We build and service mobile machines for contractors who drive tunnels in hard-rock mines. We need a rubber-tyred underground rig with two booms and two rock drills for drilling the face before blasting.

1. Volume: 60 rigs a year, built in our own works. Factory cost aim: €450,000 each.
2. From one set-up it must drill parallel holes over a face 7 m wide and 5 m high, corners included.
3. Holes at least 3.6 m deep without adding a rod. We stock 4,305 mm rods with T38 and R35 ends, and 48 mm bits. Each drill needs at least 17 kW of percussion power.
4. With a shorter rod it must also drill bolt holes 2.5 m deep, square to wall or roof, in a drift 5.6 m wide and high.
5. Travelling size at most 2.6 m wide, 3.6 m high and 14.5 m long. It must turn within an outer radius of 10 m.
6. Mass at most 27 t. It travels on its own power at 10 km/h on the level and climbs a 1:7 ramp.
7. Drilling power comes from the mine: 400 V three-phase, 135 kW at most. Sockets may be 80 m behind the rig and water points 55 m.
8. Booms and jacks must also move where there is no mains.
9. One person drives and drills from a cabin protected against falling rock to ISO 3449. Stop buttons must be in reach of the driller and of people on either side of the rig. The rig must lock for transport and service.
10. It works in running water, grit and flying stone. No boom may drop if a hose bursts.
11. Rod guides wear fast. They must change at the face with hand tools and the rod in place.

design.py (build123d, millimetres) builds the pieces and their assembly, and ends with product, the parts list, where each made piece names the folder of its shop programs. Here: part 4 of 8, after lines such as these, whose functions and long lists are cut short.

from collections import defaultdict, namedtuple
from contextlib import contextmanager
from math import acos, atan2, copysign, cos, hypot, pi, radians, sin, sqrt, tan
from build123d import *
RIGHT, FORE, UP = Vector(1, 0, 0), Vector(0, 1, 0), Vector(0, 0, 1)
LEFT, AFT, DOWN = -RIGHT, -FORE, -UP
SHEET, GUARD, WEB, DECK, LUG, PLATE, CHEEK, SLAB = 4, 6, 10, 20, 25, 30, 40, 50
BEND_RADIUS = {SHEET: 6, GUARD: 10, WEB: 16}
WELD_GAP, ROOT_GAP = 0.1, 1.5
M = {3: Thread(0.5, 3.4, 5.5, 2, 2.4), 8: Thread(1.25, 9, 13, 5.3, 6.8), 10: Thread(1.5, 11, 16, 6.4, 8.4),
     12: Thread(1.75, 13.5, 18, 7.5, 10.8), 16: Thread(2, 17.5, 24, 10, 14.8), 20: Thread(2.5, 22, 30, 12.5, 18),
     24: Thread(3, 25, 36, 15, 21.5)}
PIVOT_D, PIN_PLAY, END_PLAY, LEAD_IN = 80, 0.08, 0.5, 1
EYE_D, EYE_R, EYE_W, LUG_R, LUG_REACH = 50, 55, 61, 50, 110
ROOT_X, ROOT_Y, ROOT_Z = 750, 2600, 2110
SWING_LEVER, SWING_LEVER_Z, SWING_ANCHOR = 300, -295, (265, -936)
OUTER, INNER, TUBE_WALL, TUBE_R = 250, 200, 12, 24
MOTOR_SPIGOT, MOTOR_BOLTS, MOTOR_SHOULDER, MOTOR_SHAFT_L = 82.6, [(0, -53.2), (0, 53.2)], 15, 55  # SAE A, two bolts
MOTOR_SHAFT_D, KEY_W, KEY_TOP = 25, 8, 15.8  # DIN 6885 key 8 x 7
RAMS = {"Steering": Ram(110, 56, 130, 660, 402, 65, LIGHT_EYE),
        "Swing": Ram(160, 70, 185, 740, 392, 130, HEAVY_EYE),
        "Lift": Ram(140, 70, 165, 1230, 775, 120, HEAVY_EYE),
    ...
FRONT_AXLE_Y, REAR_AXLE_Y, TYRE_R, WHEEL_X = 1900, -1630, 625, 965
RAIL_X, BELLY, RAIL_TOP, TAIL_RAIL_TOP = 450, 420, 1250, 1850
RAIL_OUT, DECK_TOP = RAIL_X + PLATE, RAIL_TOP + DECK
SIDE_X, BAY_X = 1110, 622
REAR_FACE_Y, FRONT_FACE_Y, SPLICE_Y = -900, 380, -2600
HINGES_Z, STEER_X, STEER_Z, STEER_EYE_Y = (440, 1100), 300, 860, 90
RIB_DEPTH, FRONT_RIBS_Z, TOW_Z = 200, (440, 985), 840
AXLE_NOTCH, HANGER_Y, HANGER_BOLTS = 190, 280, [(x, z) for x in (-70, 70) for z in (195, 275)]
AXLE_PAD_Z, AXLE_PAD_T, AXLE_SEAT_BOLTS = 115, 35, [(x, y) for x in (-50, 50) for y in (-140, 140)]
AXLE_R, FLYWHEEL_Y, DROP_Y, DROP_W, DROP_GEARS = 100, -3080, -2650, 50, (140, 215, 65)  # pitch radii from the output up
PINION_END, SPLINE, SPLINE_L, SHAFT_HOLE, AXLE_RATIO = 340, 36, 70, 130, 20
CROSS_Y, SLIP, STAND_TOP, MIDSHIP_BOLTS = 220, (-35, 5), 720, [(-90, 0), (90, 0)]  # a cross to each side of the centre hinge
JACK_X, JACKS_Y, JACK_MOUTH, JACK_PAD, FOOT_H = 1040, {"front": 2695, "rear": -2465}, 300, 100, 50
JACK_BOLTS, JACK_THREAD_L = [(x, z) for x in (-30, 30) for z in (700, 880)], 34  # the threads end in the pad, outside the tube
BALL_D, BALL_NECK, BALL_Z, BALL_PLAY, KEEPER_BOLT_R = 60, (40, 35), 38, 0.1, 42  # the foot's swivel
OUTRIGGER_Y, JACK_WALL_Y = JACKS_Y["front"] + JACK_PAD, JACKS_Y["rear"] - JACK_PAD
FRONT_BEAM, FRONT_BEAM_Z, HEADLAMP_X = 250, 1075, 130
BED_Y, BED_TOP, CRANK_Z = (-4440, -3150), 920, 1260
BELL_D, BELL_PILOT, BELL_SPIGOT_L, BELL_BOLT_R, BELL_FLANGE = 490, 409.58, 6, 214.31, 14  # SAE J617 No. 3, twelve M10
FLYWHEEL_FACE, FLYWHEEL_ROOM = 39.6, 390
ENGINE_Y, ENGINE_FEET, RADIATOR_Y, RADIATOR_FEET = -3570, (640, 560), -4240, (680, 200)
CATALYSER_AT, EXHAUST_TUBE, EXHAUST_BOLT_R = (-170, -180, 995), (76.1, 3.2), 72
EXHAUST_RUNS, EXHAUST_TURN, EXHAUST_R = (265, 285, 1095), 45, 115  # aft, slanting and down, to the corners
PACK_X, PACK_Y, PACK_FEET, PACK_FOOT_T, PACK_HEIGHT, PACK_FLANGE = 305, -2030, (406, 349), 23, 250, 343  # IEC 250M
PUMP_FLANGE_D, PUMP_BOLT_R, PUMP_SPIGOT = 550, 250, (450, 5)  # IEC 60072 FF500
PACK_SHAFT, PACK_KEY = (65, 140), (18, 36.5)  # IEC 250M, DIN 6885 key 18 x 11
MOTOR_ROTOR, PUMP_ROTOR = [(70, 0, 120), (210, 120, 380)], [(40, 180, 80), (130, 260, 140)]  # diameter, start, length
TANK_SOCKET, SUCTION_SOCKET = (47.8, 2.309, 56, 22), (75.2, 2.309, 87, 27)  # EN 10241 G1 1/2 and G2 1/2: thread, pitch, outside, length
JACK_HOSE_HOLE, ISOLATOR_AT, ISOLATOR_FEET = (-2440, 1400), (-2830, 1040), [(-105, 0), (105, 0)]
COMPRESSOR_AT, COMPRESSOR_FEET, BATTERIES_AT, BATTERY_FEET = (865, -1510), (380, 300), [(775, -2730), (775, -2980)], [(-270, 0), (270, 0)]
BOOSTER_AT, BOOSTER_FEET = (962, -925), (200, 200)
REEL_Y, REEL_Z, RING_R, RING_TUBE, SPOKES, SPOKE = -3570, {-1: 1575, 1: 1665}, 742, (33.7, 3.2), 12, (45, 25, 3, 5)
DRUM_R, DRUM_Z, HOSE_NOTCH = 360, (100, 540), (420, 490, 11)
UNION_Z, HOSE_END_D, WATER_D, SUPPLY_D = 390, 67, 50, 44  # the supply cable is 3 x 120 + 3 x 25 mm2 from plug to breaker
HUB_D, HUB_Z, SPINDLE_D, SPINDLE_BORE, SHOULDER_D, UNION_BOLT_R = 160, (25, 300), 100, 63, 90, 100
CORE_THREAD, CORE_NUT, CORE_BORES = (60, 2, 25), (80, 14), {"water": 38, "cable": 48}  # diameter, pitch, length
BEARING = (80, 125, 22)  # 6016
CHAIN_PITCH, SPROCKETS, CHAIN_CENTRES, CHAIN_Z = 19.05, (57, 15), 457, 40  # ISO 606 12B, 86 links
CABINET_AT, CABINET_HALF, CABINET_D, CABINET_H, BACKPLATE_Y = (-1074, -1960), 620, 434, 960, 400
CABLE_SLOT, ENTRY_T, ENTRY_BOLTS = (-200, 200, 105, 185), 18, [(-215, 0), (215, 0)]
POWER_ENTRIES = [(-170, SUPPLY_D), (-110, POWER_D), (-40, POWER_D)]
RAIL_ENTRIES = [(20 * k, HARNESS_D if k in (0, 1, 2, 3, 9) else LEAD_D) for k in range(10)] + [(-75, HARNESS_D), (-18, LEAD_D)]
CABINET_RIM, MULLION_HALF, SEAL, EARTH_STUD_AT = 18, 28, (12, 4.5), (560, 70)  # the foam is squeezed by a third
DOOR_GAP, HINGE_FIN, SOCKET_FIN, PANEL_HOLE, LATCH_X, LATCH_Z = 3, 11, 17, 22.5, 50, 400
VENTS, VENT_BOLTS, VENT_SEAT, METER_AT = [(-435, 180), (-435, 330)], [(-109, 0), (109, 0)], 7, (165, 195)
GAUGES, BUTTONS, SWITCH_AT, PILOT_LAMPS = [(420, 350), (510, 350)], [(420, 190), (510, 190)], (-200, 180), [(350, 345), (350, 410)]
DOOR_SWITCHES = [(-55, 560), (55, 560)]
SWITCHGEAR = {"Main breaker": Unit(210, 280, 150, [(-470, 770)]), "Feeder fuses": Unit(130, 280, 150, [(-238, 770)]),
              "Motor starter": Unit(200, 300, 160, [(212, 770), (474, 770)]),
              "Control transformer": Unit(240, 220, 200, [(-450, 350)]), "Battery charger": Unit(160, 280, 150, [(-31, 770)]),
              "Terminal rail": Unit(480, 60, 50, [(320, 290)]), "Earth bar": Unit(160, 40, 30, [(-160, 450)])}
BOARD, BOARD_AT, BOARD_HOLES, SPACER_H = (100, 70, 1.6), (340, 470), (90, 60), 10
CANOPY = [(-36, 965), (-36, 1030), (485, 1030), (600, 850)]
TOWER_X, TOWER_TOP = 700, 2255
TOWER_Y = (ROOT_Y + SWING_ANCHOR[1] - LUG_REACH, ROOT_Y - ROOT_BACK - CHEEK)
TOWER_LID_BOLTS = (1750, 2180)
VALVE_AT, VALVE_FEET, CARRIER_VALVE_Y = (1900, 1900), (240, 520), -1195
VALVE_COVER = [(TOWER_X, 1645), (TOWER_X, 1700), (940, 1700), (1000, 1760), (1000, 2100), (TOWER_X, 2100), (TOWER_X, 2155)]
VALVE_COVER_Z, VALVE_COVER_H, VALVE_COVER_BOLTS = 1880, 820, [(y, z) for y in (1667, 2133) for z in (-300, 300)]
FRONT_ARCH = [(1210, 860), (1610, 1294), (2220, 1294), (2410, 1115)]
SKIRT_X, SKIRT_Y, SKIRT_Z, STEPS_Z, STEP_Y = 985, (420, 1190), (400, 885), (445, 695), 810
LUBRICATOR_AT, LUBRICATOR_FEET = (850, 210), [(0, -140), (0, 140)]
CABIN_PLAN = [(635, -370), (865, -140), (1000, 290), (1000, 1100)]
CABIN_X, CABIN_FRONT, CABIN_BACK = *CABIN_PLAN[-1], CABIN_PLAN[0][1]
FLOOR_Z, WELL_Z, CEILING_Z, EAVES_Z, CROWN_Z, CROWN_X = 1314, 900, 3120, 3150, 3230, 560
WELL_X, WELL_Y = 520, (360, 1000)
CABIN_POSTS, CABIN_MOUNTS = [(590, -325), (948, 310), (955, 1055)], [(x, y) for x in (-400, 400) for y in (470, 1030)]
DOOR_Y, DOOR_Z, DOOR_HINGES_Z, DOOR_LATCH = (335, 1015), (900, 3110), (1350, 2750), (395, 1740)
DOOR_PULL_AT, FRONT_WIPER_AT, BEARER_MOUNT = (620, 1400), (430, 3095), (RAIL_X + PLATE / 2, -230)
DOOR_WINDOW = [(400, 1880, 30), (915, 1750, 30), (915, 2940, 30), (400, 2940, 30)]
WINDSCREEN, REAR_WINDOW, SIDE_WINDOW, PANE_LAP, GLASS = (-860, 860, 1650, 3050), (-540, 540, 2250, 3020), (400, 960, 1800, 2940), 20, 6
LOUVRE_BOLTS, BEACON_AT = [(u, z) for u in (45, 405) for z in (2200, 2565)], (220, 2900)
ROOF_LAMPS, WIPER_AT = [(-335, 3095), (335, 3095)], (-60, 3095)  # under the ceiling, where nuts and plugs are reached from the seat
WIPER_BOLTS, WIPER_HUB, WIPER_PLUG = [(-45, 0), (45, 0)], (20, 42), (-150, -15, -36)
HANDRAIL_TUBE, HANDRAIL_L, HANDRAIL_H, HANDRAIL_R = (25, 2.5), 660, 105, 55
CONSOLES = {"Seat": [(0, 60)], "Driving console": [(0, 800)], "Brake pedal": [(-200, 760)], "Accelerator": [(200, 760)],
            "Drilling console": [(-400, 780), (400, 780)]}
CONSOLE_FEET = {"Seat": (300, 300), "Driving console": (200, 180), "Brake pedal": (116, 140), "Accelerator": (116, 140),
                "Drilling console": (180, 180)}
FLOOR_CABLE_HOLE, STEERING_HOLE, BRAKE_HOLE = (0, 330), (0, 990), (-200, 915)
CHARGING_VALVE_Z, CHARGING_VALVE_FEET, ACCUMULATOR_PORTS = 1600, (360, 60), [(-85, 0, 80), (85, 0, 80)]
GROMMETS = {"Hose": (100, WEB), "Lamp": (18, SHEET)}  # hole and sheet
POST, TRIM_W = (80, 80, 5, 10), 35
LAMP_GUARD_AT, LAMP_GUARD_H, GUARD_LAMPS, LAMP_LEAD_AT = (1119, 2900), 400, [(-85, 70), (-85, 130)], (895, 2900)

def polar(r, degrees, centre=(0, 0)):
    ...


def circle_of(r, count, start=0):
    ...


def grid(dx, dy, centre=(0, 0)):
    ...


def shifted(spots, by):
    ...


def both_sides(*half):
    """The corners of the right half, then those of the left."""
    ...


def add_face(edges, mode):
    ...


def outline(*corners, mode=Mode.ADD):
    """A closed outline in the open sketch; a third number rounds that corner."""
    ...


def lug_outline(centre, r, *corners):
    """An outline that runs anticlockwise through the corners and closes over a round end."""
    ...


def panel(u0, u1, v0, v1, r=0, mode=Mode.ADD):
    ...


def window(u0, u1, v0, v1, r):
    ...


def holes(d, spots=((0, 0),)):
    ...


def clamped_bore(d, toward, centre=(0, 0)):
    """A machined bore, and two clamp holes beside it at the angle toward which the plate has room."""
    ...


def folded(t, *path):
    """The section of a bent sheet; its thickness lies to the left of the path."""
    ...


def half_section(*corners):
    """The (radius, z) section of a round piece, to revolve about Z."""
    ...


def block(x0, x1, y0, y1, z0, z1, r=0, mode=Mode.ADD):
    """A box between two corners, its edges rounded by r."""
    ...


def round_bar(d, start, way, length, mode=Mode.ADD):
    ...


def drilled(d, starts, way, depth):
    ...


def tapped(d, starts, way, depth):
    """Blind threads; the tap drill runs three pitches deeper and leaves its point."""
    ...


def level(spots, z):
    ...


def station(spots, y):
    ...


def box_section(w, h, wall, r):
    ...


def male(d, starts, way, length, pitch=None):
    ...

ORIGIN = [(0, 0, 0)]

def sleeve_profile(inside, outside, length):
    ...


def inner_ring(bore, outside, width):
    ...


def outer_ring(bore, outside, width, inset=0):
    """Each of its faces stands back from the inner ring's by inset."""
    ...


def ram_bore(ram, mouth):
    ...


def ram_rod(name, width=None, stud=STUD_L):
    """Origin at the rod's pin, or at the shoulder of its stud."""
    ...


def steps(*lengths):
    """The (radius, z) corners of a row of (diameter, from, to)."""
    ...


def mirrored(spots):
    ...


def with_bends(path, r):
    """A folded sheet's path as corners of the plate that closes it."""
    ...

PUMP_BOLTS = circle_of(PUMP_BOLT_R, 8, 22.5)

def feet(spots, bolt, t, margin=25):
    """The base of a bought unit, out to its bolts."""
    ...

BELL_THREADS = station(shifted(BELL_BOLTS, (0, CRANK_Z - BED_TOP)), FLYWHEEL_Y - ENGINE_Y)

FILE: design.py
def make_diesel_engine():
    crank, flywheel = CRANK_Z - BED_TOP, FLYWHEEL_Y - ENGINE_Y
    with BuildPart() as part:
        block(-190, 190, -380, 390, 170, 700, 25)
        block(-150, 150, -330, 300, 30, 200, 25)  # sump
        block(-130, 130, -370, 370, 660, 920, 35)  # head
        round_bar(BELL_D, (0, flywheel, crank), AFT, 120)
        round_bar(220, CATALYSER_AT, FORE, 500)
        round_bar(240, (180, -120, 975), FORE, 440)  # air filter
        round_bar(90, (0, -370, 560), AFT, 110)
        round_bar(560, (0, -460, 560), AFT, 60)  # fan
        for x, y in grid(*ENGINE_FEET):
            block(x - 45, x + 45, y - 45, y + 45, 0, 20)
            block(*sorted((0.4 * x, 0.89 * x)), y - 40, y + 40, 10, 220)
        drilled(M[16].clear, level(grid(*ENGINE_FEET), 0), UP, 20)
        drilled(FLYWHEEL_ROOM, [(0, flywheel, crank)], AFT, 80)
        drilled(BELL_PILOT, [(0, flywheel, crank)], AFT, BELL_SPIGOT_L + 2)
        drilled(10, BELL_THREADS, AFT, 22)
        drilled(120.1, [(0, flywheel - 179.9, crank)], AFT, 20.2)
        drilled(90.1, [(0, flywheel, crank)], AFT, 251)
        drilled(EXHAUST_TUBE[0] - 2 * EXHAUST_TUBE[1], [CATALYSER_AT], FORE, 60)
        drilled(10, CATALYSER_THREADS, FORE, 25)
    return part.part


EXHAUST = Plane(CATALYSER_AT, x_dir=DOWN.rotate(Axis.Y, EXHAUST_TURN), z_dir=AFT)
EXHAUST_PATH = [(0, 0, 0), *level([(0, 0), (EXHAUST_RUNS[1], 0), polar(EXHAUST_RUNS[2], EXHAUST_TURN, (EXHAUST_RUNS[1], 0))], EXHAUST_RUNS[0])]
EXHAUST_BOLTS = circle_of(EXHAUST_BOLT_R, 4, 45)
CATALYSER_THREADS = [EXHAUST.from_local_coords(spot) for spot in EXHAUST_BOLTS]


def make_exhaust_pipe():
    """Passes the fan, and blows down under the tail."""
    d, wall = EXHAUST_TUBE
    with BuildPart() as part:
        with BuildLine():
            FilletPolyline(*EXHAUST_PATH, radius=EXHAUST_R)
        with BuildSketch():
            Circle(d / 2)
            holes(d - 2 * wall)
        sweep()
    return part.part


def make_exhaust_flange():
    with BuildPart() as part:
        with BuildSketch():
            Circle(EXHAUST_BOLT_R + 18)
            holes(EXHAUST_TUBE[0] + 2 * WELD_GAP)
            holes(M[10].clear, EXHAUST_BOLTS)
        extrude(amount=WEB)
    return part.part


def make_radiator():
    with BuildPart() as part:
        feet(grid(*RADIATOR_FEET), 12, 8)
        block(-400, 400, -60, 60, 4, 1000, 15)
        round_bar(640, (0, 50, 560), FORE, 20)
    return part.part


def make_pump_motor():
    with BuildPart() as part:
        with BuildSketch(Plane.XZ.offset(330)), Locations((0, PACK_HEIGHT)):
            Circle(215)
            with PolarLocations(222, 24, 7.5):
                Rectangle(36, 10)
        extrude(amount=-650)
        round_bar(480, (0, -330, PACK_HEIGHT), AFT, 170)
        round_bar(PUMP_FLANGE_D, (0, PACK_FLANGE, PACK_HEIGHT), AFT, 30)
        round_bar(PUMP_SPIGOT[0] - 0.1, (0, PACK_FLANGE, PACK_HEIGHT), FORE, PUMP_SPIGOT[1])
        drilled(PUMP_SPIGOT[0] - 40, [(0, PACK_FLANGE, PACK_HEIGHT)], FORE, PUMP_SPIGOT[1])
        block(-110, 110, -60, 180, 440, 620, 12)  # terminal box
        for d, start, length in MOTOR_ROTOR:
            drilled(d, [(0, PACK_FLANGE - start, PACK_HEIGHT)], AFT, length)
        block(-150, 150, -200, 200, 20, 110)
        feet(grid(*PACK_FEET), 20, PACK_FOOT_T, 35)
        drilled(16, station(shifted(PUMP_BOLTS, (0, PACK_HEIGHT)), PACK_FLANGE), AFT, 28)
    return part.part


def make_pump_motor_rotor():
    (journal, *_), (d, start, length) = MOTOR_ROTOR
    with BuildPart() as part:
        round_bar(d - 0.1, (0, 0, -start - 0.1), DOWN, length - 0.2)
        round_bar(journal - 0.1, (0, 0, 0), DOWN, length)
        round_bar(PACK_SHAFT[0], (0, 0, 0), UP, PACK_SHAFT[1])
        block(0, PACK_KEY[1], -PACK_KEY[0] / 2, PACK_KEY[0] / 2, 10, PACK_SHAFT[1] - 5)
    return part.part


def make_pump_rotor():
    """The coupling, the shaft and the cylinder barrel."""
    (journal, mouth, _), (d, start, length) = PUMP_ROTOR
    with BuildPart() as part:
        round_bar(135, (0, 0, 20), UP, mouth - 25)
        round_bar(journal - 0.1, (0, 0, mouth - 10), UP, length)
        round_bar(d - 0.1, (0, 0, start + 0.1), UP, length - 0.2)
        drilled(PACK_SHAFT[0] + 0.06, ORIGIN, UP, PACK_SHAFT[1])
        block(0, PACK_KEY[1] + 0.4, -PACK_KEY[0] / 2 - 0.04, PACK_KEY[0] / 2 + 0.04, 0, PACK_SHAFT[1], mode=Mode.SUBTRACT)
    return part.part


def make_pump_set():
    with BuildPart() as part:
        revolve(half_section((0, 0), (PUMP_FLANGE_D / 2, 0), (PUMP_FLANGE_D / 2, 20), (215, 20), (120, 200), (0, 200)), Axis.Z)
        drilled(PUMP_SPIGOT[0], ORIGIN, UP, PUMP_SPIGOT[1] + 1)
        block(-110, 110, -120, 140, 190, 470, 25)
        block(-65, 65, -75, 75, 450, 620, 20)
        for d, start, length in [(200, 0, PUMP_ROTOR[0][1]), *PUMP_ROTOR]:
            drilled(d, [(0, 0, start)], UP, length)
        drilled(M[16].clear, level(PUMP_BOLTS, 0), UP, 20)
    return part.part


def make_water_booster():
    lean = Plane.XZ.rotated((7, 0, 0))
    with BuildPart() as part:
        with BuildSketch(lean):
            outline((0, 30), (105, 30), (105, 110, 15), (92, 120), (92, 500), (112, 510), (112, 560), (100, 570), (125, 590), (125, 870, 30),
                    (0, 870))
        revolve(axis=Axis((0, 0, 0), lean.y_dir))
        round_bar(190, (0, 0, 5), UP, 60)
        round_bar(70, (0, -140, 65), FORE, 280)
        block(-145, -90, -120, -10, 640, 770, 8)
        feet(grid(*BOOSTER_FEET), 10, WEB, 18)
    return part.part


def make_oil_cooler():
    with BuildPart() as part:
        block(-75, 75, -110, 110, 5, 620, 20)
        feet(grid(*BOOSTER_FEET), 10, WEB, 18)
    return part.part


def make_compressor():
    with BuildPart() as part:
        block(-160, 160, -190, 190, 5, 300, 25)
        round_bar(260, (0, -190, 410), FORE, 380)
        feet(grid(*COMPRESSOR_FEET), 10, 10, 20)
    return part.part


def make_starter_battery():
    with BuildPart() as part:
        block(-250, 250, -110, 110, 0, 220, 8)
        for x in (-200, 200):
            round_bar(18, (x, 0, 215), UP, 22)
        feet(BATTERY_FEET, 10, WEB, 14)  # its hold-down ledge
    return part.part


def make_battery_isolator():
    with BuildPart() as part:
        block(-80, 80, -70, 70, 5, 60, 8)
        round_bar(50, (0, 0, 55), UP, 15)
        block(-8, 8, -35, 35, 65, 88, 4)
        feet(ISOLATOR_FEET, 10, 8, 14)
    return part.part


def make_jack_barrel():
    """Origin at the gland; the pad looks along +Y."""
    ram, height = RAMS["Jack"], 950
    with BuildPart() as part:
        revolve(half_section((0, 0), (85, 0, 8), (85, -55, 8), (ram.outside / 2, -55), (ram.outside / 2, -height, 8), (0, -height)), Axis.Z)
        block(-55, 55, 0, JACK_PAD, -630, -350)
        block(-45, 45, -45, 45, -height - 70, 10 - height, 6)  # load-holding valve
        ram_bore(ram, 0)
        tapped(20, JACK_THREADS, AFT, JACK_THREAD_L)
    return part.part


JACK_THREADS = [(x, JACK_PAD, JACK_MOUTH - z) for x, z in JACK_BOLTS]
FOOT_PROFILE = [(0, 0), (116, 0), (119, 3), (119, 30), (55, FOOT_H), (0, FOOT_H)]
FOOT_SOCKET = ((BALL_D + BALL_PLAY) / 2, BALL_Z, 22, 8)  # radius, centre, and the grease well's diameter and floor
KEEPER_BOLTS = circle_of(KEEPER_BOLT_R, 4, 45)


def make_jack_rod():
    with BuildPart() as part:
        add(ram_rod("Jack", stud=0))
        round_bar(BALL_NECK[0], (0, 0, 0), UP, BALL_NECK[1])
        with Locations((0, 0, BALL_NECK[1])):
            Sphere(BALL_D / 2)
    return part.part


def make_jack_foot():
    r, centre, well, floor = FOOT_SOCKET
    with BuildPart() as part:
        revolve(half_section(*FOOT_PROFILE), Axis.Z)
        with Locations((0, 0, centre)):
            Sphere(r, mode=Mode.SUBTRACT)
        drilled(2 * r, [(0, 0, centre)], UP, FOOT_H)
        drilled(well, [(0, 0, floor)], UP, FOOT_H)
        tapped(8, level(KEEPER_BOLTS, FOOT_H), DOWN, 17)
    return part.part


def make_foot_keeper():
    """Half a ring that shuts the ball in."""
    with BuildPart() as part:
        with BuildSketch():
            Circle(KEEPER_BOLT_R + 12)
            holes(2 * sqrt((BALL_D / 2 + 0.25) ** 2 - (FOOT_H - BALL_Z) ** 2))
            holes(M[8].clear, KEEPER_BOLTS)
            window(-BALL_D, BALL_D, -BALL_D, END_PLAY, 0)
        extrude(amount=GUARD)
    return part.part


# ---------------------------------------------------------------- reels

UNION_BOLTS = circle_of(UNION_BOLT_R, 6)
SPINDLE_END = HUB_Z[1]  # the core seats here, and does not load the bearings
CORE_TAIL = SPINDLE_END + PLATE + 20
SPINDLE_PROFILE = [(SPINDLE_BORE / 2, -PLATE), (SPINDLE_D / 2, -PLATE), (SPINDLE_D / 2, 15), (SHOULDER_D / 2, 18), (SHOULDER_D / 2, HUB_Z[0]),
                   (BEARING[0] / 2, HUB_Z[0]), (BEARING[0] / 2, SPINDLE_END - 2), (BEARING[0] / 2 - 1, SPINDLE_END), (SPINDLE_BORE / 2, SPINDLE_END)]
HUB_BORE, HUB_SEAT, HUB_L = BEARING[1] - 10, BEARING[1] - 0.04, HUB_Z[1] - HUB_Z[0]  # seats P7, as the outer rings turn
HUB_PROFILE = [*sleeve_profile(HUB_SEAT, HUB_D, HUB_L), (HUB_SEAT / 2, HUB_L - BEARING[2]), (HUB_BORE / 2, HUB_L - BEARING[2]),
               (HUB_BORE / 2, BEARING[2]),
               (HUB_SEAT / 2, BEARING[2])]


def sprocket_tip(teeth):
    return CHAIN_PITCH / (2 * sin(pi / teeth)) + 5


def sprocket_outline(teeth):
    tip, step = sprocket_tip(teeth), 360 / teeth
    land = 1.2 / tip * 180 / pi
    outline(*(corner for k in range(teeth) for corner in (polar(tip, k * step - land), polar(tip, k * step + land),
            (*polar(tip - 21, (k + 0.5) * step), 6))))


def hose_end():
    return (*polar(DRUM_R - 40, HOSE_NOTCH[2] / 2), sum(HOSE_NOTCH[:2]) / 2)


def coil(d, layers):
    """Hose or cable of diameter d, wound on the drum and held by its end sleeve in the notch;
    the turns are one solid, flat toward the hood."""
    z0, z1 = DRUM_Z[0] + SPOKE[1], DRUM_Z[1] - SPOKE[1]
    turns, top = int((z1 - z0) / d), DRUM_R + layers * d
    flank = [corner for k in range(layers) for corner in ((DRUM_R + k * d, 0.3 * d), (DRUM_R + (k + 0.5) * d, -0.2 * d, 0.48 * d))]
    crown = [corner for k in range(turns) for corner in ((top - 0.1 * d, z0 + 0.3 * d + k * (z1 - z0 - 0.6 * d) / turns),
                                                       (top + 0.35 * d, z0 + 0.3 * d + (k + 0.5) * (z1 - z0 - 0.6 * d) / turns, 0.48 * d))]
    with BuildPart() as part:
        revolve(half_section((DRUM_R, z0 + 0.3 * d), *crown, (top - 0.1 * d, z1 - 0.3 * d),
                             *((r, z1 - z, *rest) for r, z, *rest in reversed(flank))), Axis.Z)
        round_bar(HOSE_END_D, hose_end(), Vector(polar(1, HOSE_NOTCH[2] / 2)), 70)
    return part.part


def rotary_core(bore, socket=None):
    """The part of a swivel or slip ring that stands still: a tube through the spindle, whose collar keeps the reel on."""
    neck, thread = UNION_Z - HUB_Z[1], CORE_THREAD[2] - CORE_TAIL
    with BuildPart() as part:
        revolve(half_section(*steps((CORE_THREAD[0], -CORE_TAIL, thread), (SPINDLE_BORE - 0.4, thread, 0), (SHOULDER_D, 0, neck + 8),
                                    (bore + 12, neck + 8, neck + 100), (bore + 26, neck + 100, neck + 120), (bore, neck + 120, -CORE_TAIL))), Axis.Z)
        if socket:
            drilled(*socket)
    return part.part


CORE_STUD = male(CORE_THREAD[0], [(0, 0, -CORE_TAIL)], UP, CORE_THREAD[2], CORE_THREAD[1])
SWIVEL_PORT = TANK_SOCKET[0], [(0, 0, -CORE_TAIL)], UP, TANK_SOCKET[3]  # ISO 228 G1 1/2


def make_core_nut():
    d, height = CORE_NUT
    with BuildPart() as part:
        with BuildSketch():
            Circle(d / 2)
            holes(CORE_THREAD[0])
            with PolarLocations(d / 2, 4):
                Rectangle(6, 7, mode=Mode.SUBTRACT)
        extrude(amount=height)
    return part.part


def rotary_housing(bore, *outside):
    revolve(half_section((0, 120.1), *steps((bore + 26.2, 120.1, 99.9), (bore + 12.1, 99.9, 8.1), (112, 8.1, 0), (2 * UNION_BOLT_R + 32, 0, WEB)),
                         *outside), Axis.Z)
    drilled(M[10].clear, level(UNION_BOLTS, 0), UP, WEB)


def make_reel_spindle():
    with BuildPart() as part:
        revolve(half_section(*SPINDLE_PROFILE), Axis.Z)
    return part.part


def make_reel_hub():
    with BuildPart() as part:
        revolve(half_section(*HUB_PROFILE), Axis.Z)
    return part.part


def make_reel_disc():
    with BuildPart() as part:
        with BuildSketch():
            Circle(DRUM_R - GUARD - WELD_GAP)
            holes(HUB_D + 2 * WELD_GAP)
            holes(10, UNION_BOLTS)
            holes(70, circle_of(255, 3, 30))
        extrude(amount=-WEB)
    return part.part


def make_reel_drum():
    """The hose comes in through a notch at the seam."""
    z0, z1, notch = HOSE_NOTCH
    with BuildPart() as part:
        revolve(half_section((DRUM_R - GUARD, DRUM_Z[0]), (DRUM_R, DRUM_Z[0]), (DRUM_R, DRUM_Z[1]), (DRUM_R - GUARD, DRUM_Z[1])), Axis.Z)
        revolve(half_section((DRUM_R - 20, z0), (DRUM_R + 10, z0), (DRUM_R + 10, z1), (DRUM_R - 20, z1)), Axis.Z, notch, mode=Mode.SUBTRACT)
    return part.part


def make_drum_lip():
    with BuildPart() as part:
        with BuildSketch():
            Circle(DRUM_R + 15)
            holes(2 * (DRUM_R - 30))
        extrude(amount=GUARD)
    return part.part


def make_reel_spoke():
    reach = sqrt((RING_R - RING_TUBE[0] / 2) ** 2 - (SPOKE[0] / 2) ** 2)
    with BuildPart() as part:
        with BuildSketch(Plane.YZ):
            box_section(*SPOKE)
        extrude(amount=reach - DRUM_R - WELD_GAP)
    return part.part


def make_reel_ring():
    """Half a flange ring; the butts are welded over a spoke."""
    d, wall = RING_TUBE
    with BuildPart() as part:
        with BuildSketch(Plane.XZ), Locations((RING_R, 0)):
            Circle(d / 2)
            Circle(d / 2 - wall, mode=Mode.SUBTRACT)
        revolve(axis=Axis.Z, revolution_arc=180)
    return part.part


def make_reel_sprocket():
    with BuildPart() as part:
        with BuildSketch():
            sprocket_outline(SPROCKETS[0])
            holes(HUB_D + 2 * WELD_GAP)
        extrude(amount=WEB)
    return part.part


def make_motor_sprocket():
    teeth_z, seat = CHAIN_Z + PLATE - MOTOR_SHOULDER, MOTOR_SHAFT_L - MOTOR_SHOULDER
    with BuildPart() as part:
        with BuildSketch(Plane.XY.offset(teeth_z)):
            sprocket_outline(SPROCKETS[1])
        extrude(amount=WEB)
        round_bar(60, (0, 0, 0), UP, teeth_z + WEB)
        drilled(MOTOR_SHAFT_D, ORIGIN, UP, seat)
        drilled(38, [(0, 0, seat)], UP, teeth_z)
        block(0, KEY_TOP, -KEY_W / 2, KEY_W / 2, 0, seat, mode=Mode.SUBTRACT)
    return part.part


def make_reel_chain():
    large, small = (sprocket_tip(teeth) + 0.15 for teeth in SPROCKETS)
    lean = acos((large - small) / CHAIN_CENTRES) * 180 / pi
    with BuildPart() as part:
        with BuildSketch(Plane.XY.offset(-3)):
            for depth, mode in ((10, Mode.ADD), (0, Mode.SUBTRACT)):
                back = [polar(large + depth, angle) for angle in (lean, 180, -lean)]
                nose = [polar(small + depth, angle, (CHAIN_CENTRES, 0)) for angle in (-lean, 0, lean)]
                add_face([Edge.make_three_point_arc(*back), Edge.make_line(back[2], nose[0]), Edge.make_three_point_arc(*nose),
                          Edge.make_line(nose[2], back[0])], mode)
        extrude(amount=WEB + 6)
    return part.part


def make_bearing_inner_ring():
    return inner_ring(*BEARING)


def make_bearing_outer_ring():
    return outer_ring(*BEARING)


def make_water_hose():
    return coil(WATER_D, 6)


def make_trailing_cable():
    return coil(SUPPLY_D, 4)


def make_swivel_core():
    return rotary_core(CORE_BORES["water"], SWIVEL_PORT)


def make_water_swivel():
    with BuildPart() as part:
        rotary_housing(CORE_BORES["water"], (42, WEB), (42, 140, 8), (30, 140), (30, 175), (38, 175), (38, 250, 15), (0, 250))
        round_bar(52, (0, 0, 210), AFT, 100)
    return part.part


def make_slip_ring_core():
    return rotary_core(CORE_BORES["cable"])


def make_slip_ring_housing():
    with BuildPart() as part:
        rotary_housing(CORE_BORES["cable"], (82, WEB), (82, 240, 15), (0, 240))
    return part.part


# ---------------------------------------------------------------- electrical cabinet

CABINET_PLAN = [(-CABINET_HALF, 0), (-CABINET_HALF, CABINET_D), (CABINET_HALF, CABINET_D), (CABINET_HALF, 0)]
CABINET_FEET = grid(2 * CABINET_HALF - 100, 120, (0, 120))
CANOPY_BOLTS = [(80, 880), (340, 880)]
CABINET_HINGE_X, SLOT_Z = CABINET_HALF + SHEET + HINGE_FIN, sum(CABLE_SLOT[2:]) / 2
DOORWAY = (MULLION_HALF, CABINET_HALF - CABINET_RIM, SHEET + CABINET_RIM, CABINET_H - SHEET - CABINET_RIM)


def cabinet_door(side, vents, fittings):
    with BuildPart() as part:
        with BuildSketch(Plane.XZ):
            panel(*sorted((side * 2, side * (CABINET_HINGE_X - SOCKET_FIN))), 5, CABINET_H - 2, 6)
            holes(PANEL_HOLE, [(side * LATCH_X, LATCH_Z), *fittings])
            for x, z in vents:
                window(x - 90, x + 90, z - 40, z + 40, 6)
                holes(M[8].clear, shifted(VENT_BOLTS, (x, z)))
        extrude(amount=SHEET)
    return part.part


def unit_bolts(name):
    return [(side * (SWITCHGEAR[name].w / 2 + 18), 0) for side in (-1, 1)]


def switchgear(name):
    """A unit for the back plate, with a terminal strip above and below."""
    w, h, d, _ = SWITCHGEAR[name]
    with BuildPart() as part:
        block(-w / 2, w / 2, -h / 2, h / 2, 0, 0.6 * d, 4)
        block(-w / 2 + 5, w / 2 - 5, -0.32 * h, 0.32 * h, 5, d, 4)
        feet(unit_bolts(name), 8, 12, 12)
    return part.part


def panel_fitting(*face):
    """A fitting for a 22.5 hole (IEC 60947-5-1); face is its section in front of the panel."""
    revolve(half_section((0, -40), (9, -40), (9, -16), (11, -16), (11, 0), *face), Axis.Z)


PANEL_THREAD = male(22, ORIGIN, DOWN, 16, 1.5)


def make_cabinet_shell():
    with BuildPart() as part:
        with BuildSketch():
            folded(SHEET, *CABINET_PLAN)
        extrude(amount=CABINET_H)
        with BuildSketch(Plane.XZ.offset(-CABINET_D)):
            panel(*CABLE_SLOT, 20)
        extrude(amount=-SHEET, mode=Mode.SUBTRACT)
        for way in (LEFT, RIGHT):
            drilled(M[8].clear, [(way.X * CABINET_HALF, y, z) for y, z in CANOPY_BOLTS], way, SHEET)
        drilled(M[8].clear, station(shifted(ENTRY_BOLTS, (0, SLOT_Z)), CABINET_D), FORE, SHEET)
    return part.part


def make_cable_entry():
    with BuildPart() as part:
        block(ENTRY_BOLTS[0][0] - 15, ENTRY_BOLTS[1][0] + 15, -48, 48, 0, ENTRY_T, 3)
        drilled(8, level(ENTRY_BOLTS, 0), UP, ENTRY_T)
        for x, d in POWER_ENTRIES + RAIL_ENTRIES:
            drilled(d + 1, [(x, 0, 0)], UP, ENTRY_T)
    return part.part


def make_cabinet_floor():
    with BuildPart() as part:
        with BuildSketch():
            outline(*with_bends(CABINET_PLAN, WEB))
            holes(M[10].clear, CABINET_FEET)
        extrude(amount=SHEET)
    return part.part


def make_cabinet_top():
    with BuildPart() as part:
        with BuildSketch():
            outline(*with_bends(CABINET_PLAN, WEB))
        extrude(amount=-SHEET)
    return part.part


def make_cabinet_front():
    x0, x1, *heights = DOORWAY
    with BuildPart() as part:
        with BuildSketch(Plane.XZ):
            panel(-CABINET_HALF, CABINET_HALF, SHEET, CABINET_H - SHEET)
            window(x0, x1, *heights, 6)
            window(-x1, -x0, *heights, 6)
        extrude(amount=-SHEET)
    return part.part


def door_seal(u0, u1, v0, v1, r):
    (width, t), land = SEAL, 2
    with BuildPart() as part:
        with BuildSketch():
            box_section(u1 - u0 + 2 * (land + width), v1 - v0 + 2 * (land + width), width, r + land + width)
        extrude(amount=t)
    return part.part


def make_cabinet_door_seal():
    return door_seal(*DOORWAY, 6)


def make_earth_stud():
    with BuildPart() as part:
        round_bar(16, (0, 0, 0), UP, 5)
        with BuildSketch(Plane.XY.offset(7)):
            RegularPolygon(M[8].flats / 2, 6, major_radius=False)
        extrude(amount=M[8].nut)
        round_bar(8, (0, 0, 0), UP, 16)
    return part.part


def make_cabinet_back_plate():
    with BuildPart() as part:
        with BuildSketch(Plane.XZ):
            panel(-CABINET_HALF, CABINET_HALF, CABLE_SLOT[3] + 10, CABINET_H - 20)
            holes(8, [spot for name, unit in SWITCHGEAR.items() for at in unit.spots for spot in shifted(unit_bolts(name), at)])
            holes(3, grid(*BOARD_HOLES, BOARD_AT))
        extrude(amount=-WEB)
    return part.part


def make_cabinet_front_door():
    return cabinet_door(-1, VENTS, [SWITCH_AT])


def make_cabinet_rear_door():
    return cabinet_door(1, [METER_AT], GAUGES + BUTTONS + PILOT_LAMPS)


def make_cabinet_canopy():
    front, back = -CABINET_HALF - 170, CABINET_HALF + 50
    with BuildPart() as part:
        with BuildSketch(Plane.YZ.offset(front)):
            folded(SHEET, *CANOPY)
        extrude(amount=back - front)
    return part.part


def make_canopy_rib():
    bottom = 800
    with BuildPart() as part:
        with BuildSketch(Plane.YZ):
            outline((5, bottom), (5, CANOPY[0][1]), *with_bends(CANOPY, BEND_RADIUS[SHEET]), (CANOPY[-1][0], bottom))
            holes(M[8].clear, CANOPY_BOLTS)
        extrude(amount=WEB / 2, both=True)
    return part.part


def make_canopy_skirt():
    width, top, bottom = 125, CANOPY[1][1] - 15, 720
    with BuildPart() as part:
        with BuildSketch(Plane.XY.offset(bottom)):
            folded(SHEET, (0, 330), (0, 0), (width, 0))
        extrude(amount=top - bottom)
    return part.part


def make_hinge_pin_half():
    with BuildPart() as part:
        round_bar(20, (0, 0, 0), DOWN, 50)
        block(0, HINGE_FIN, -9, 9, -50, 0)
        round_bar(9.9, (0, 0, 0), UP, 35)
    return part.part


def make_hinge_socket_half():
    with BuildPart() as part:
        round_bar(20, (0, 0, 0), UP, 50)
        block(0, SOCKET_FIN, -4, 4, 0, 50)
        drilled(10, ORIGIN, UP, 37)
    return part.part


def make_latch_housing():
    with BuildPart() as part:
        revolve(half_section((5, -11), (11, -11), (11, 0), (17, 0), (15, 6), (5, 6)), Axis.Z)
    return part.part


def latch_spindle(behind, ahead):
    with BuildPart() as part:
        round_bar(9.9, (0, 0, -11.1), UP, 30)
        round_bar(22, (0, 0, 6.1), UP, 20)
        block(-behind, ahead, -12, 12, 20, 32, 4)
        block(-4, 4, -1, 1, 14, 32, mode=Mode.SUBTRACT)  # keyhole
    return part.part


def make_latch_handle():
    return latch_spindle(40, 190)


def make_latch_knob():
    return latch_spindle(22, 22)


def make_latch_tongue():
    """Its ramps draw the door onto the seal."""
    with BuildPart() as part:
        with BuildSketch(Plane.YZ.offset(-10)):
            outline(*both_sides((12, -15), (12, -13.5), (4, -11.1)))
        extrude(amount=56)
    return part.part


def make_latch_lever():
    """Opens the cabin's door from inside, locked or not."""
    with BuildPart() as part:
        round_bar(20, (0, 0, -15), DOWN, 45)
        block(-130, 14, -12, 12, -66, -54, 4)
    return part.part


def make_ring_nut():
    with BuildPart() as part:
        with BuildSketch():
            RegularPolygon(13.5, 6, major_radius=False)
            holes(22)
        extrude(amount=5)
    return part.part


def make_cabinet_vent():
    with BuildPart() as part:
        block(-125, 125, -60, 60, 0, 12, 3)
        for y in range(-42, 43, 21):
            block(-92, 92, y - 6, y + 6, 3, 12, mode=Mode.SUBTRACT)
        drilled(M[8].clear, level(VENT_BOLTS, 0), UP, 12)
        drilled(22, level(VENT_BOLTS, VENT_SEAT), UP, 12)
    return part.part


def make_meter_panel():
    with BuildPart() as part:
        block(-125, 125, -65, 65, 0, 12, 3)
        block(-85, 85, -35, 35, -50, 5)
        block(-80, 80, -40, 40, 9, 12, mode=Mode.SUBTRACT)
        drilled(M[8].clear, level(VENT_BOLTS, 0), UP, 12)
        drilled(22, level(VENT_BOLTS, VENT_SEAT), UP, 12)
    return part.part


def make_hour_meter():
    with BuildPart() as part:
        panel_fitting((41, 0), (41, 18, 4), (34, 18), (34, 15), (0, 15))
    return part.part


def make_push_button():
    with BuildPart() as part:
        panel_fitting((19, 0), (19, 10), (13, 10), (13, 16, 3), (0, 16))
    return part.part


def make_pilot_lamp():
    with BuildPart() as part:
        panel_fitting((15, 0), (15, 5), (12, 5), (12, 14, 6), (0, 14))
    return part.part


def make_door_switch():
    with BuildPart() as part:
        panel_fitting((15, 0), (15, 3), (5, 3), (5, SHEET + DOOR_GAP, 2), (0, SHEET + DOOR_GAP))
    return part.part


def make_door_switch_plate():
    x, z = DOOR_SWITCHES[1]
    with BuildPart() as part:
        with BuildSketch(Plane.XZ):
            panel(-x - 25, x + 25, z - 25, z + 25, 10)
            holes(PANEL_HOLE, DOOR_SWITCHES)
        extrude(amount=-SHEET)
    return part.part


def make_stop_button():
    with BuildPart() as part:
        panel_fitting((30, 0), (30, 3), (12, 3), (12, 7), (22, 7), (22, 15, 6), (0, 15))
    return part.part


def make_main_switch():
    with BuildPart() as part:
        panel_fitting((34, 0), (34, 10, 3), (0, 10))
        block(-8, 8, -42, 42, 6, 30, 4)
    return part.part


def make_main_breaker():
    return switchgear("Main breaker")


def make_feeder_fuses():
    return switchgear("Feeder fuses")


def make_motor_starter():
    return switchgear("Motor starter")


def make_control_transformer():
    return switchgear("Control transformer")


def make_battery_charger():
    return switchgear("Battery charger")


def make_terminal_rail():
    return switchgear("Terminal rail")


def make_earth_bar():
    return switchgear("Earth bar")


def make_stop_relay_board():
    with BuildPart() as part:
        with BuildSketch():
            Rectangle(*BOARD[:2])
            holes(3.2, grid(*BOARD_HOLES))
        extrude(amount=BOARD[2])
    return part.part


def make_board_spacer():
    with BuildPart() as part:
        with BuildSketch():
            RegularPolygon(2.75, 6, major_radius=False)
        extrude(amount=SPACER_H)
        round_bar(3, (0, 0, 0), DOWN, 5)
        drilled(3, [(0, 0, SPACER_H)], DOWN, 7)
    return part.part


# ---------------------------------------------------------------- front frame and boom support

HOSE_WINDOW = (-180, 180, DECK_TOP + 30, DECK_TOP + 180)


def make_front_bulkhead():
    with BuildPart() as part:
        with BuildSketch(Plane.XZ):
            outline(*both_sides((340, HINGES_Z[0] - 110), (RAIL_OUT, BELLY), (RAIL_OUT, RAIL_TOP)))
            holes(SHAFT_HOLE, [(0, TYRE_R)])
            holes(16, shifted(MIDSHIP_BOLTS, (0, TYRE_R)))
            with Locations(*mirrored([(345, 1110)])):
                RectangleRounded(150, 200, 40, mode=Mode.SUBTRACT)  # hoses
        extrude(amount=-PLATE)
    return part.part

def make_hinge_fork():
    end_r, half_base = 115, 240
    with BuildPart() as part:
        with BuildSketch():
            lug_outline((0, 0), end_r, (half_base, FRONT_FACE_Y), (-half_base, FRONT_FACE_Y))
            clamped_bore(PIVOT_D, 90)
        extrude(amount=CHEEK / 2, both=True)
    return part.part


def make_steering_lug():
    reach, half_base = FRONT_FACE_Y - STEER_EYE_Y, 108
    with BuildPart() as part:
        with BuildSketch(Plane.YZ):
            lug_outline((0, reach), LUG_R + 5, (-half_base, 0), (half_base, 0))
            holes(EYE_D, [(0, reach)])
        extrude(amount=LUG / 2, both=True)
    return part.part


def make_front_rail():
    back, notch_top = FRONT_FACE_Y + PLATE, TYRE_R + AXLE_PAD_Z + PLATE
    with BuildPart() as part:
        with BuildSketch(Plane.YZ):
            panel(back, OUTRIGGER_Y, BELLY, RAIL_TOP)
            window(FRONT_AXLE_Y - AXLE_NOTCH, FRONT_AXLE_Y + AXLE_NOTCH, 0, notch_top, 12)
        extrude(amount=PLATE / 2, both=True)
    return part.part


def make_cabin_bearer():
    """Runs on from a front rail under the cabin's overhang."""
    tip = BEARER_MOUNT[1] + 12
    with BuildPart() as part:
        with BuildSketch(Plane.YZ):
            outline((FRONT_FACE_Y, RAIL_TOP - 130), (FRONT_FACE_Y, RAIL_TOP), (tip, RAIL_TOP), (tip, RAIL_TOP - 40, 20))
        extrude(amount=PLATE / 2, both=True)
    return part.part


def make_bearer_pad():
    with BuildPart() as part:
        with BuildSketch():
            panel(-52, 52, -52, 130, 30)
            holes(16)
        extrude(amount=DECK)
    return part.part


def make_axle_seat():
    with BuildPart() as part:
        with BuildSketch():
            RectangleRounded(170, 2 * AXLE_NOTCH - 30, 10)
            holes(20, AXLE_SEAT_BOLTS)
        extrude(amount=PLATE)
    return part.part


def make_outrigger_plate():
    end, top = JACK_X + 65, FRONT_BEAM_Z + FRONT_BEAM / 2 + 20
    with BuildPart() as part:
        with BuildSketch(Plane.XZ):
            outline(*both_sides((RAIL_OUT + 20, BELLY), (820, 630), (end, 630, 20), (end, top, 20), (RAIL_OUT + 60, top), (RAIL_OUT + 20, RAIL_TOP)))
            holes(M[20].clear, mirrored(shifted(JACK_BOLTS, (JACK_X, 0))))
        extrude(amount=-PLATE)
    return part.part


def make_front_beam():
    with BuildPart() as part:
        with BuildSketch(Plane.YZ):
            box_section(FRONT_BEAM, FRONT_BEAM, TUBE_WALL, TUBE_R)
        extrude(amount=JACK_X, both=True)
        drilled(10, level(mirrored([(HEADLAMP_X, 0)]), FRONT_BEAM / 2), DOWN, TUBE_WALL)
    return part.part


def make_beam_cap():
    with BuildPart() as part:
        with BuildSketch(Plane.YZ):
            RectangleRounded(FRONT_BEAM - TUBE_WALL, FRONT_BEAM - TUBE_WALL, TUBE_R)
        extrude(amount=WEB / 2, both=True)
    return part.part


def make_front_deck():
    with BuildPart() as part:
        with BuildSketch():
            outline(*both_sides((RAIL_OUT, FRONT_FACE_Y), (RAIL_OUT, CABIN_FRONT + 40), (TOWER_X, 1400), (TOWER_X, 2400), (RAIL_OUT, 2580),
                                (RAIL_OUT, OUTRIGGER_Y + PLATE)))
            window(-410, 410, 1130, 1520, 60)  # hoses
            holes(100, [STEERING_HOLE, BRAKE_HOLE])
            holes(16, CABIN_MOUNTS)
        extrude(amount=DECK)
    return part.part


def make_boom_support():
    half, ram_z = ROOT_X + 180, ROOT_Z + SWING_LEVER_Z
    with BuildPart() as part:
        with BuildSketch(Plane.XZ):
            outline(*both_sides((TOWER_X, DECK_TOP), (half, DECK_TOP + 100, 20), (half, TOWER_TOP, 40)))
            with Locations(*mirrored([(400, ram_z)])):
                RectangleRounded(460, 280, 40, mode=Mode.SUBTRACT)
            holes(70, [(0, DECK_TOP + 80)])
        extrude(amount=-CHEEK)
    return part.part


def make_tower_back():
    with BuildPart() as part:
        with BuildSketch(Plane.XZ):
            panel(-TOWER_X, TOWER_X, DECK_TOP, TOWER_TOP)
            window(*HOSE_WINDOW, 50)
            holes(12, grid(*CHARGING_VALVE_FEET, (0, CHARGING_VALVE_Z)))
        extrude(amount=PLATE)
    return part.part


def make_tower_rib():
    """Takes the swing cylinders' thrust from the tower's back out to its sides."""
    with BuildPart() as part:
        with BuildSketch():
            outline(*both_sides((TOWER_X - 150, -RIB_DEPTH, 40), (TOWER_X, -80, 20), (TOWER_X, 0)))
        extrude(amount=CHEEK / 2, both=True)
    return part.part


def make_support_rib():
    """Lies behind a swing lug, from side to side of the tower."""
    half = TOWER_X - PLATE
    with BuildPart() as part:
        with BuildSketch():
            outline(*both_sides((half - 400, -120, 100), (half - 100, -RIB_DEPTH, 40), (half, -RIB_DEPTH), (half, 0)))
        extrude(amount=PLATE / 2, both=True)
    return part.part


def make_wing_gusset():
    """Carries a support rib on outside the tower, behind the boom support's wing."""
    reach, depth = 215, 130
    with BuildPart() as part:
        with BuildSketch():
            outline((0, 0), (0, -depth), (20, -depth), (reach, -20), (reach, 0))
        extrude(amount=PLATE / 2, both=True)
    return part.part


def make_tower_side():
    with BuildPart() as part:
        with BuildSketch(Plane.YZ):
            panel(*TOWER_Y, DECK_TOP, TOWER_TOP)
            holes(12, grid(*VALVE_FEET, VALVE_AT))
            holes(90, [(VALVE_AT[0], 1510)])  # swing hoses
            holes(10, shifted(VALVE_COVER_BOLTS, (0, VALVE_COVER_Z)))
        extrude(amount=PLATE / 2, both=True)
        tapped(10, [(0, y, TOWER_TOP) for y in TOWER_LID_BOLTS], DOWN, 20)
    return part.part


def make_tower_lid():
    with BuildPart() as part:
        with BuildSketch():
            panel(-TOWER_X, TOWER_X, TOWER_Y[0] - PLATE, TOWER_Y[1] + CHEEK, 10)
            holes(M[10].clear, mirrored([(TOWER_X - PLATE / 2, y) for y in TOWER_LID_BOLTS]))
        extrude(amount=GUARD)
    return part.part


def make_valve_bank():
    with BuildPart() as part:
        feet(grid(*VALVE_FEET), 12, 12)
        block(-85, 85, -285, 285, 5, 110)
        for k in range(12):
            block(-95, 95, 46 * k - 273, 46 * k - 233, 60, 190)
    return part.part


def make_valve_cover():
    with BuildPart() as part:
        with BuildSketch():
            folded(SHEET, *reversed(VALVE_COVER))
        extrude(amount=VALVE_COVER_H / 2, both=True)
        drilled(M[10].clear, [(TOWER_X, y, z) for y, z in VALVE_COVER_BOLTS], RIGHT, SHEET)
    return part.part


def make_valve_cover_top():
    (x, back), *corners, (_, front) = VALVE_COVER[1:-1]
    with BuildPart() as part:
        with BuildSketch():
            outline(*with_bends([(x + 12, back), *corners, (x + 12, front)], WEB))
        extrude(amount=SHEET / 2, both=True)
    return part.part


def make_cover_eye():
    height, end_r = 35, 30
    with BuildPart() as part:
        with BuildSketch(Plane.YZ):
            lug_outline((0, height), end_r, (-40, 0), (40, 0))
            holes(30, [(0, height)])
        extrude(amount=WEB / 2, both=True)
    return part.part


def make_front_mudguard():
    with BuildPart() as part:
        with BuildSketch(Plane.YZ):
            folded(GUARD, *FRONT_ARCH)
        extrude(amount=(SIDE_X - TOWER_X) / 2, both=True)
    return part.part


def make_step_skirt():
    half, depth = (SKIRT_Y[1] - SKIRT_Y[0]) / 2, SKIRT_X - RAIL_OUT
    with BuildPart() as part:
        with BuildSketch():
            folded(GUARD, (0, -half), (depth, -half), (depth, half), (0, half))
        extrude(amount=SKIRT_Z[1] - SKIRT_Z[0])
    return part.part


def make_step():
    tread, lip, length = 135, 40, 500
    with BuildPart() as part:
        with BuildSketch(Plane.XZ):
            folded(SHEET, (0, 0), (-tread, 0), (-tread, -lip))
        extrude(amount=length / 2, both=True)
        with BuildSketch(), Locations((-tread / 2 + 5, 0)), GridLocations(50, 55, 2, 8):
            Circle(14)
        extrude(amount=-SHEET, mode=Mode.SUBTRACT)
    return part.part


def make_side_platform():
    with BuildPart() as part:
        with BuildSketch():
            outline((RAIL_OUT + 20, SKIRT_Y[0]), (RAIL_OUT + 20, 350), (790, -180, 30), (890, -180, 30), (SKIRT_X, 150, 30), (SKIRT_X, SKIRT_Y[0]))
            holes(10, shifted(LUBRICATOR_FEET, LUBRICATOR_AT))
        extrude(amount=WEB / 2, both=True)
    return part.part


def make_shank_lubricator():
    with BuildPart() as part:
        revolve(half_section((0, 5), (108, 5), (108, 430), (128, 430), (128, 465), (108, 465), (108, 560, 50), (30, 570), (30, 630, 8), (0, 630)),
                Axis.Z)
        with BuildSketch(Plane.XY.offset(423)), PolarLocations(118, 8, 22.5):  # the lid's bolts and nuts
            RegularPolygon(M[8].flats / 2, 6, major_radius=False)
        extrude(amount=48)
        round_bar(36, (-62, 0, 540), UP, 55)  # filler plug
        block(-125, -80, -40, 40, 240, 340)
        feet(LUBRICATOR_FEET, 10, 10, 22)
        drilled(8, [(-125, 0, 290)], RIGHT, 16)
    return part.part


def make_lubricator_control():
    with BuildPart() as part:
        block(-85, 85, -65, 65, 0, 85, 8)
        round_bar(8, (0, 0, 0), DOWN, 12)
    return part.part


# ---------------------------------------------------------------- cabin

CABIN_DOORWAY = (WELL_Y[0], WELL_Y[1] - 10, DOOR_Z[0] + 25, DOOR_Z[1] - 30)
ROOF_SLOPE = (CROWN_Z - EAVES_Z) / (CABIN_X + SHEET - CROWN_X)


def roof_z(x):
    return CROWN_Z - max(x - CROWN_X, 0) * ROOF_SLOPE


def gable(half):
    outline(*both_sides((half, FLOOR_Z), (half, roof_z(half)), (CROWN_X, CROWN_Z, BEND_RADIUS[SHEET])))


def facet(front, back):
    """A slanted wall between two corners of the plan, from its front edge."""
    length = hypot(front[0] - back[0], front[1] - back[1])
    outline((0, FLOOR_Z), (length, FLOOR_Z), (length, roof_z(back[0] + SHEET)), (0, roof_z(front[0] + SHEET)))


def pane(opening):
    u0, u1, v0, v1 = opening
    with BuildPart() as part:
        with BuildSketch(Plane.XZ):
            panel(u0 - PANE_LAP, u1 + PANE_LAP, v0 - PANE_LAP, v1 + PANE_LAP, 40)
        extrude(amount=GLASS)
    return part.part


def make_cabin_floor():
    with BuildPart() as part:
        with BuildSketch():
            outline(*both_sides(*CABIN_PLAN[:3], (CABIN_X, WELL_Y[0]), (WELL_X, WELL_Y[0]), (WELL_X, WELL_Y[1]), (CABIN_X, WELL_Y[1]), CABIN_PLAN[3]))
            holes(M[16].clear, CABIN_MOUNTS + mirrored([BEARER_MOUNT]))
            holes(10, [spot for name, spots in CONSOLES.items() for at in spots for spot in grid(*CONSOLE_FEET[name], at)])
            holes(GROMMETS["Hose"][0], [FLOOR_CABLE_HOLE, STEERING_HOLE, BRAKE_HOLE])
        extrude(amount=WEB)
    return part.part


def make_cabin_ceiling():
    """The plate against falling rock."""
    with BuildPart() as part:
        with BuildSketch():
            outline(*both_sides(*CABIN_PLAN))
            holes(M[10].clear)  # vents the room under the roof
        extrude(amount=GUARD)
    return part.part


def make_cabin_post():
    with BuildPart() as part:
        with BuildSketch():
            box_section(*POST)
        extrude(amount=CEILING_Z - FLOOR_Z - WEB)
    return part.part


def make_cabin_roof():
    eaves = 14
    half, stretch = CABIN_X + eaves, hypot(1, ROOF_SLOPE)
    with BuildPart() as part:
        with BuildSketch(Plane.XZ.offset(-CABIN_FRONT - eaves)):
            folded(SHEET, *both_sides((-half, roof_z(half)), (-CROWN_X, CROWN_Z)))
        extrude(amount=CABIN_FRONT - CABIN_BACK + 2 * eaves)
        for side in (-1, 1):
            with BuildSketch(Plane((side * CROWN_X, 0, CROWN_Z), x_dir=(1, 0, -side * ROOF_SLOPE), z_dir=(side * ROOF_SLOPE, 0, 1))):
                corner = [(x + eaves, y - eaves) for x, y in CABIN_PLAN[:2]] + [(half + 5, CABIN_PLAN[2][1]), (half + 5, CABIN_BACK - eaves)]
                outline(*((side * (x - CROWN_X) * stretch, y) for x, y in corner))
            extrude(amount=2 * SHEET, both=True, mode=Mode.SUBTRACT)
    return part.part


def make_cabin_front():
    """One half; the two are welded on the centre line."""
    with BuildPart() as part:
        with BuildSketch(Plane.XZ):
            gable(CABIN_X)
            window(*WINDSCREEN, 30)
            holes(GROMMETS["Lamp"][0], [LAMP_LEAD_AT])
            holes(PANEL_HOLE, [FRONT_WIPER_AT])
            holes(M[8].clear, shifted(WIPER_BOLTS, FRONT_WIPER_AT))
            window(-2 * CABIN_X, 0, 0, 2 * CROWN_Z, 0)
        extrude(amount=SHEET / 2, both=True)
    return part.part


def make_cabin_back():
    with BuildPart() as part:
        with BuildSketch(Plane.XZ):
            gable(CABIN_PLAN[0][0])
            window(*REAR_WINDOW, 30)
            holes(M[10].clear, ROOF_LAMPS)
            holes(PANEL_HOLE, [WIPER_AT])
            holes(M[8].clear, shifted(WIPER_BOLTS, WIPER_AT))
        extrude(amount=SHEET)
    return part.part


def make_cabin_door_side():
    with BuildPart() as part:
        with BuildSketch(Plane.YZ):
            panel(CABIN_PLAN[2][1], CABIN_FRONT, WELL_Z - SHEET, EAVES_Z)
            window(*CABIN_DOORWAY, 30)
        extrude(amount=-SHEET)
    return part.part


def make_cabin_window_side():
    with BuildPart() as part:
        with BuildSketch(Plane.YZ):
            panel(CABIN_PLAN[2][1], CABIN_FRONT, WELL_Z - SHEET, EAVES_Z)
            window(*SIDE_WINDOW, 30)
        extrude(amount=SHEET)
    return part.part


def make_cabin_quarter():
    with BuildPart() as part:
        with BuildSketch(Plane.XZ):
            facet(CABIN_PLAN[2], CABIN_PLAN[1])
            window(65, 320, 2190, 2560, 20)
            holes(M[8].clear, LOUVRE_BOLTS)
            holes(M[10].clear, [BEACON_AT])
        extrude(amount=SHEET / 2, both=True)
    return part.part


def make_cabin_corner():
    with BuildPart() as part:
        with BuildSketch(Plane.XZ):
            facet(CABIN_PLAN[1], CABIN_PLAN[0])
        extrude(amount=SHEET / 2, both=True)
    return part.part


def make_quarter_waist_rail():
    with BuildPart() as part:
        with BuildSketch(Plane.XZ):
            outline((5, 1930), (448, 2040), (448, 2085), (5, 1975))
        extrude(amount=WEB / 2, both=True)
    return part.part


def make_corner_waist_rail():
    with BuildPart() as part:
        with BuildSketch(Plane.XZ):
            outline((3, 2040), (320, 2110), (320, 2155), (3, 2085))
        extrude(amount=WEB / 2, both=True)
    return part.part


def make_cabin_louvre():
    with BuildPart() as part:
        with BuildSketch(Plane.XZ):
            outline((15, 2040, 10), (438, 2160, 10), (438, 2605, 10), (15, 2605, 10))
            with Locations((190, 2370)), GridLocations(84, 34, 3, 13):
                SlotOverall(72, 16, mode=Mode.SUBTRACT)
            holes(M[8].clear, LOUVRE_BOLTS)
        extrude(amount=SHEET / 2, both=True)
    return part.part


def make_step_well():
    with BuildPart() as part:
        with BuildSketch(Plane.YZ):
            folded(SHEET, (WELL_Y[1], FLOOR_Z), (WELL_Y[1], WELL_Z), (WELL_Y[0], WELL_Z), (WELL_Y[0], FLOOR_Z))
        extrude(amount=(CABIN_X - WELL_X) / 2, both=True)
    return part.part


def make_step_riser():
    with BuildPart() as part:
        with BuildSketch(Plane.YZ):
            panel(WELL_Y[0] - WEB, WELL_Y[1] + WEB, WELL_Z - WEB, FLOOR_Z)
        extrude(amount=SHEET / 2, both=True)
    return part.part


def make_cabin_door():
    with BuildPart() as part:
        with BuildSketch(Plane.YZ):
            panel(*DOOR_Y, *DOOR_Z, 25)
            outline(*DOOR_WINDOW, mode=Mode.SUBTRACT)
            holes(PANEL_HOLE, [DOOR_LATCH])
        extrude(amount=-SHEET)
    return part.part


def door_window(grow, mode=Mode.ADD):
    outline(*((y + i * grow, z + j * grow, r + grow) for (y, z, r), (i, j) in zip(DOOR_WINDOW, ((-1, -1), (1, -1), (1, 1), (-1, 1)))), mode=mode)


def make_door_window():
    with BuildPart() as part:
        with BuildSketch(Plane.YZ):
            door_window(PANE_LAP)
        extrude(amount=GLASS)
    return part.part


def make_cabin_door_seal():
    return door_seal(*CABIN_DOORWAY, 30)


def grommet(hole, t):
    """A lip on one side of the sheet, and a bead that is pushed through it."""
    r = hole / 2
    with BuildPart() as part:
        revolve(half_section((r - 3.5, -3), (r - 1, -3), (r + 1, 0), (r, 0), (r, t), (r + 4, t), (r + 3, t + 3), (r - 3.5, t + 3)), Axis.Z)
    return part.part


def make_hose_grommet():
    return grommet(*GROMMETS["Hose"])


def make_lamp_grommet():
    return grommet(*GROMMETS["Lamp"])


def make_door_window_trim():
    with BuildPart() as part:
        with BuildSketch(Plane.YZ):
            door_window(TRIM_W)
            door_window(0, Mode.SUBTRACT)
        extrude(amount=-SHEET)
    return part.part


def make_rear_window_trim():
    u0, u1, v0, v1 = REAR_WINDOW
    with BuildPart() as part:
        with BuildSketch(Plane.XZ), Locations((0, (v0 + v1) / 2)):
            box_section(u1 - u0 + 2 * (PANE_LAP + TRIM_W), v1 - v0 + 2 * (PANE_LAP + TRIM_W), TRIM_W - 1, 40 + TRIM_W)
        extrude(amount=SHEET)
    return part.part


def make_windscreen():
    return pane(WINDSCREEN)


def make_rear_window():
    return pane(REAR_WINDOW)


def make_side_window():
    return pane(SIDE_WINDOW)


def make_lamp_guard():
    width, depth = 220, 190
    with BuildPart() as part:
        with BuildSketch(Plane.XZ):
            folded(GUARD, (-width, LAMP_GUARD_H / 2), (0, LAMP_GUARD_H / 2), (0, -LAMP_GUARD_H / 2), (-width, -LAMP_GUARD_H / 2))
        extrude(amount=-depth)
        for way in (UP, DOWN):
            drilled(M[10].clear, level(GUARD_LAMPS, way.Z * LAMP_GUARD_H / 2), way, GUARD)
    return part.part


def make_handrail():
    (d, wall), half = HANDRAIL_TUBE, HANDRAIL_L / 2
    with BuildPart() as part:
        with BuildLine(Plane.XZ):
            FilletPolyline((-half, 0), (-half, HANDRAIL_H), (half, HANDRAIL_H), (half, 0), radius=HANDRAIL_R)
        with BuildSketch(), Locations((-half, 0)):
            Circle(d / 2)
            Circle(d / 2 - wall, mode=Mode.SUBTRACT)
        sweep()
    return part.part


def make_cabin_mount():
    height = FLOOR_Z - DECK_TOP
    with BuildPart() as part:
        revolve(half_section((0, -18), (8, -18), (8, 0), (50, 0), (44, height / 2), (50, height), (8, height), (8, height - 33), (0, height - 33)),
                Axis.Z)
    return part.part


def make_seat():
    with BuildPart() as part:
        feet(grid(*CONSOLE_FEET["Seat"]), 10, WEB, 30)
        round_bar(140, (0, 0, 5), UP, 380)
        block(-240, 240, -220, 240, 370, 490, 45)
        block(-230, 230, -290, -170, 420, 1150, 50)
    return part.part


def console_stop(x, y, z):
    round_bar(24, (x, y, z - 5), UP, 20)
    round_bar(44, (x, y, z + 12), UP, 10)


def make_driving_console():
    with BuildPart() as part:
        feet(grid(*CONSOLE_FEET["Driving console"]), 10, WEB, 18)
        block(-80, 80, -70, 70, 5, 620, 15)
        block(-180, 180, -110, 130, 590, 760, 30)
        console_stop(120, 70, 760)
        round_bar(30, (-120, 70, 755), UP, 30)  # parking brake
        round_bar(16, (-175, -60, 690), LEFT, 90)  # direction and gear lever
        round_bar(30, (-245, -60, 690), LEFT, 55)
        with Locations(Pos(0, -90, 740) * Rot(X=35)):
            Cylinder(22, 260)
            with Locations((0, 0, 120)):
                Torus(170, 15)
                Box(335, 36, 14)
    return part.part


def make_drilling_console():
    with BuildPart() as part:
        feet(grid(*CONSOLE_FEET["Drilling console"]), 10, WEB, 18)
        block(-60, 60, -60, 60, 5, 880, 15)
        block(-150, 150, -130, 130, 850, 1000, 25)
        console_stop(0, -75, 1000)
        for x in (-105, -35, 35, 105):
            round_bar(26, (x, 0, 990), UP, 130)
    return part.part
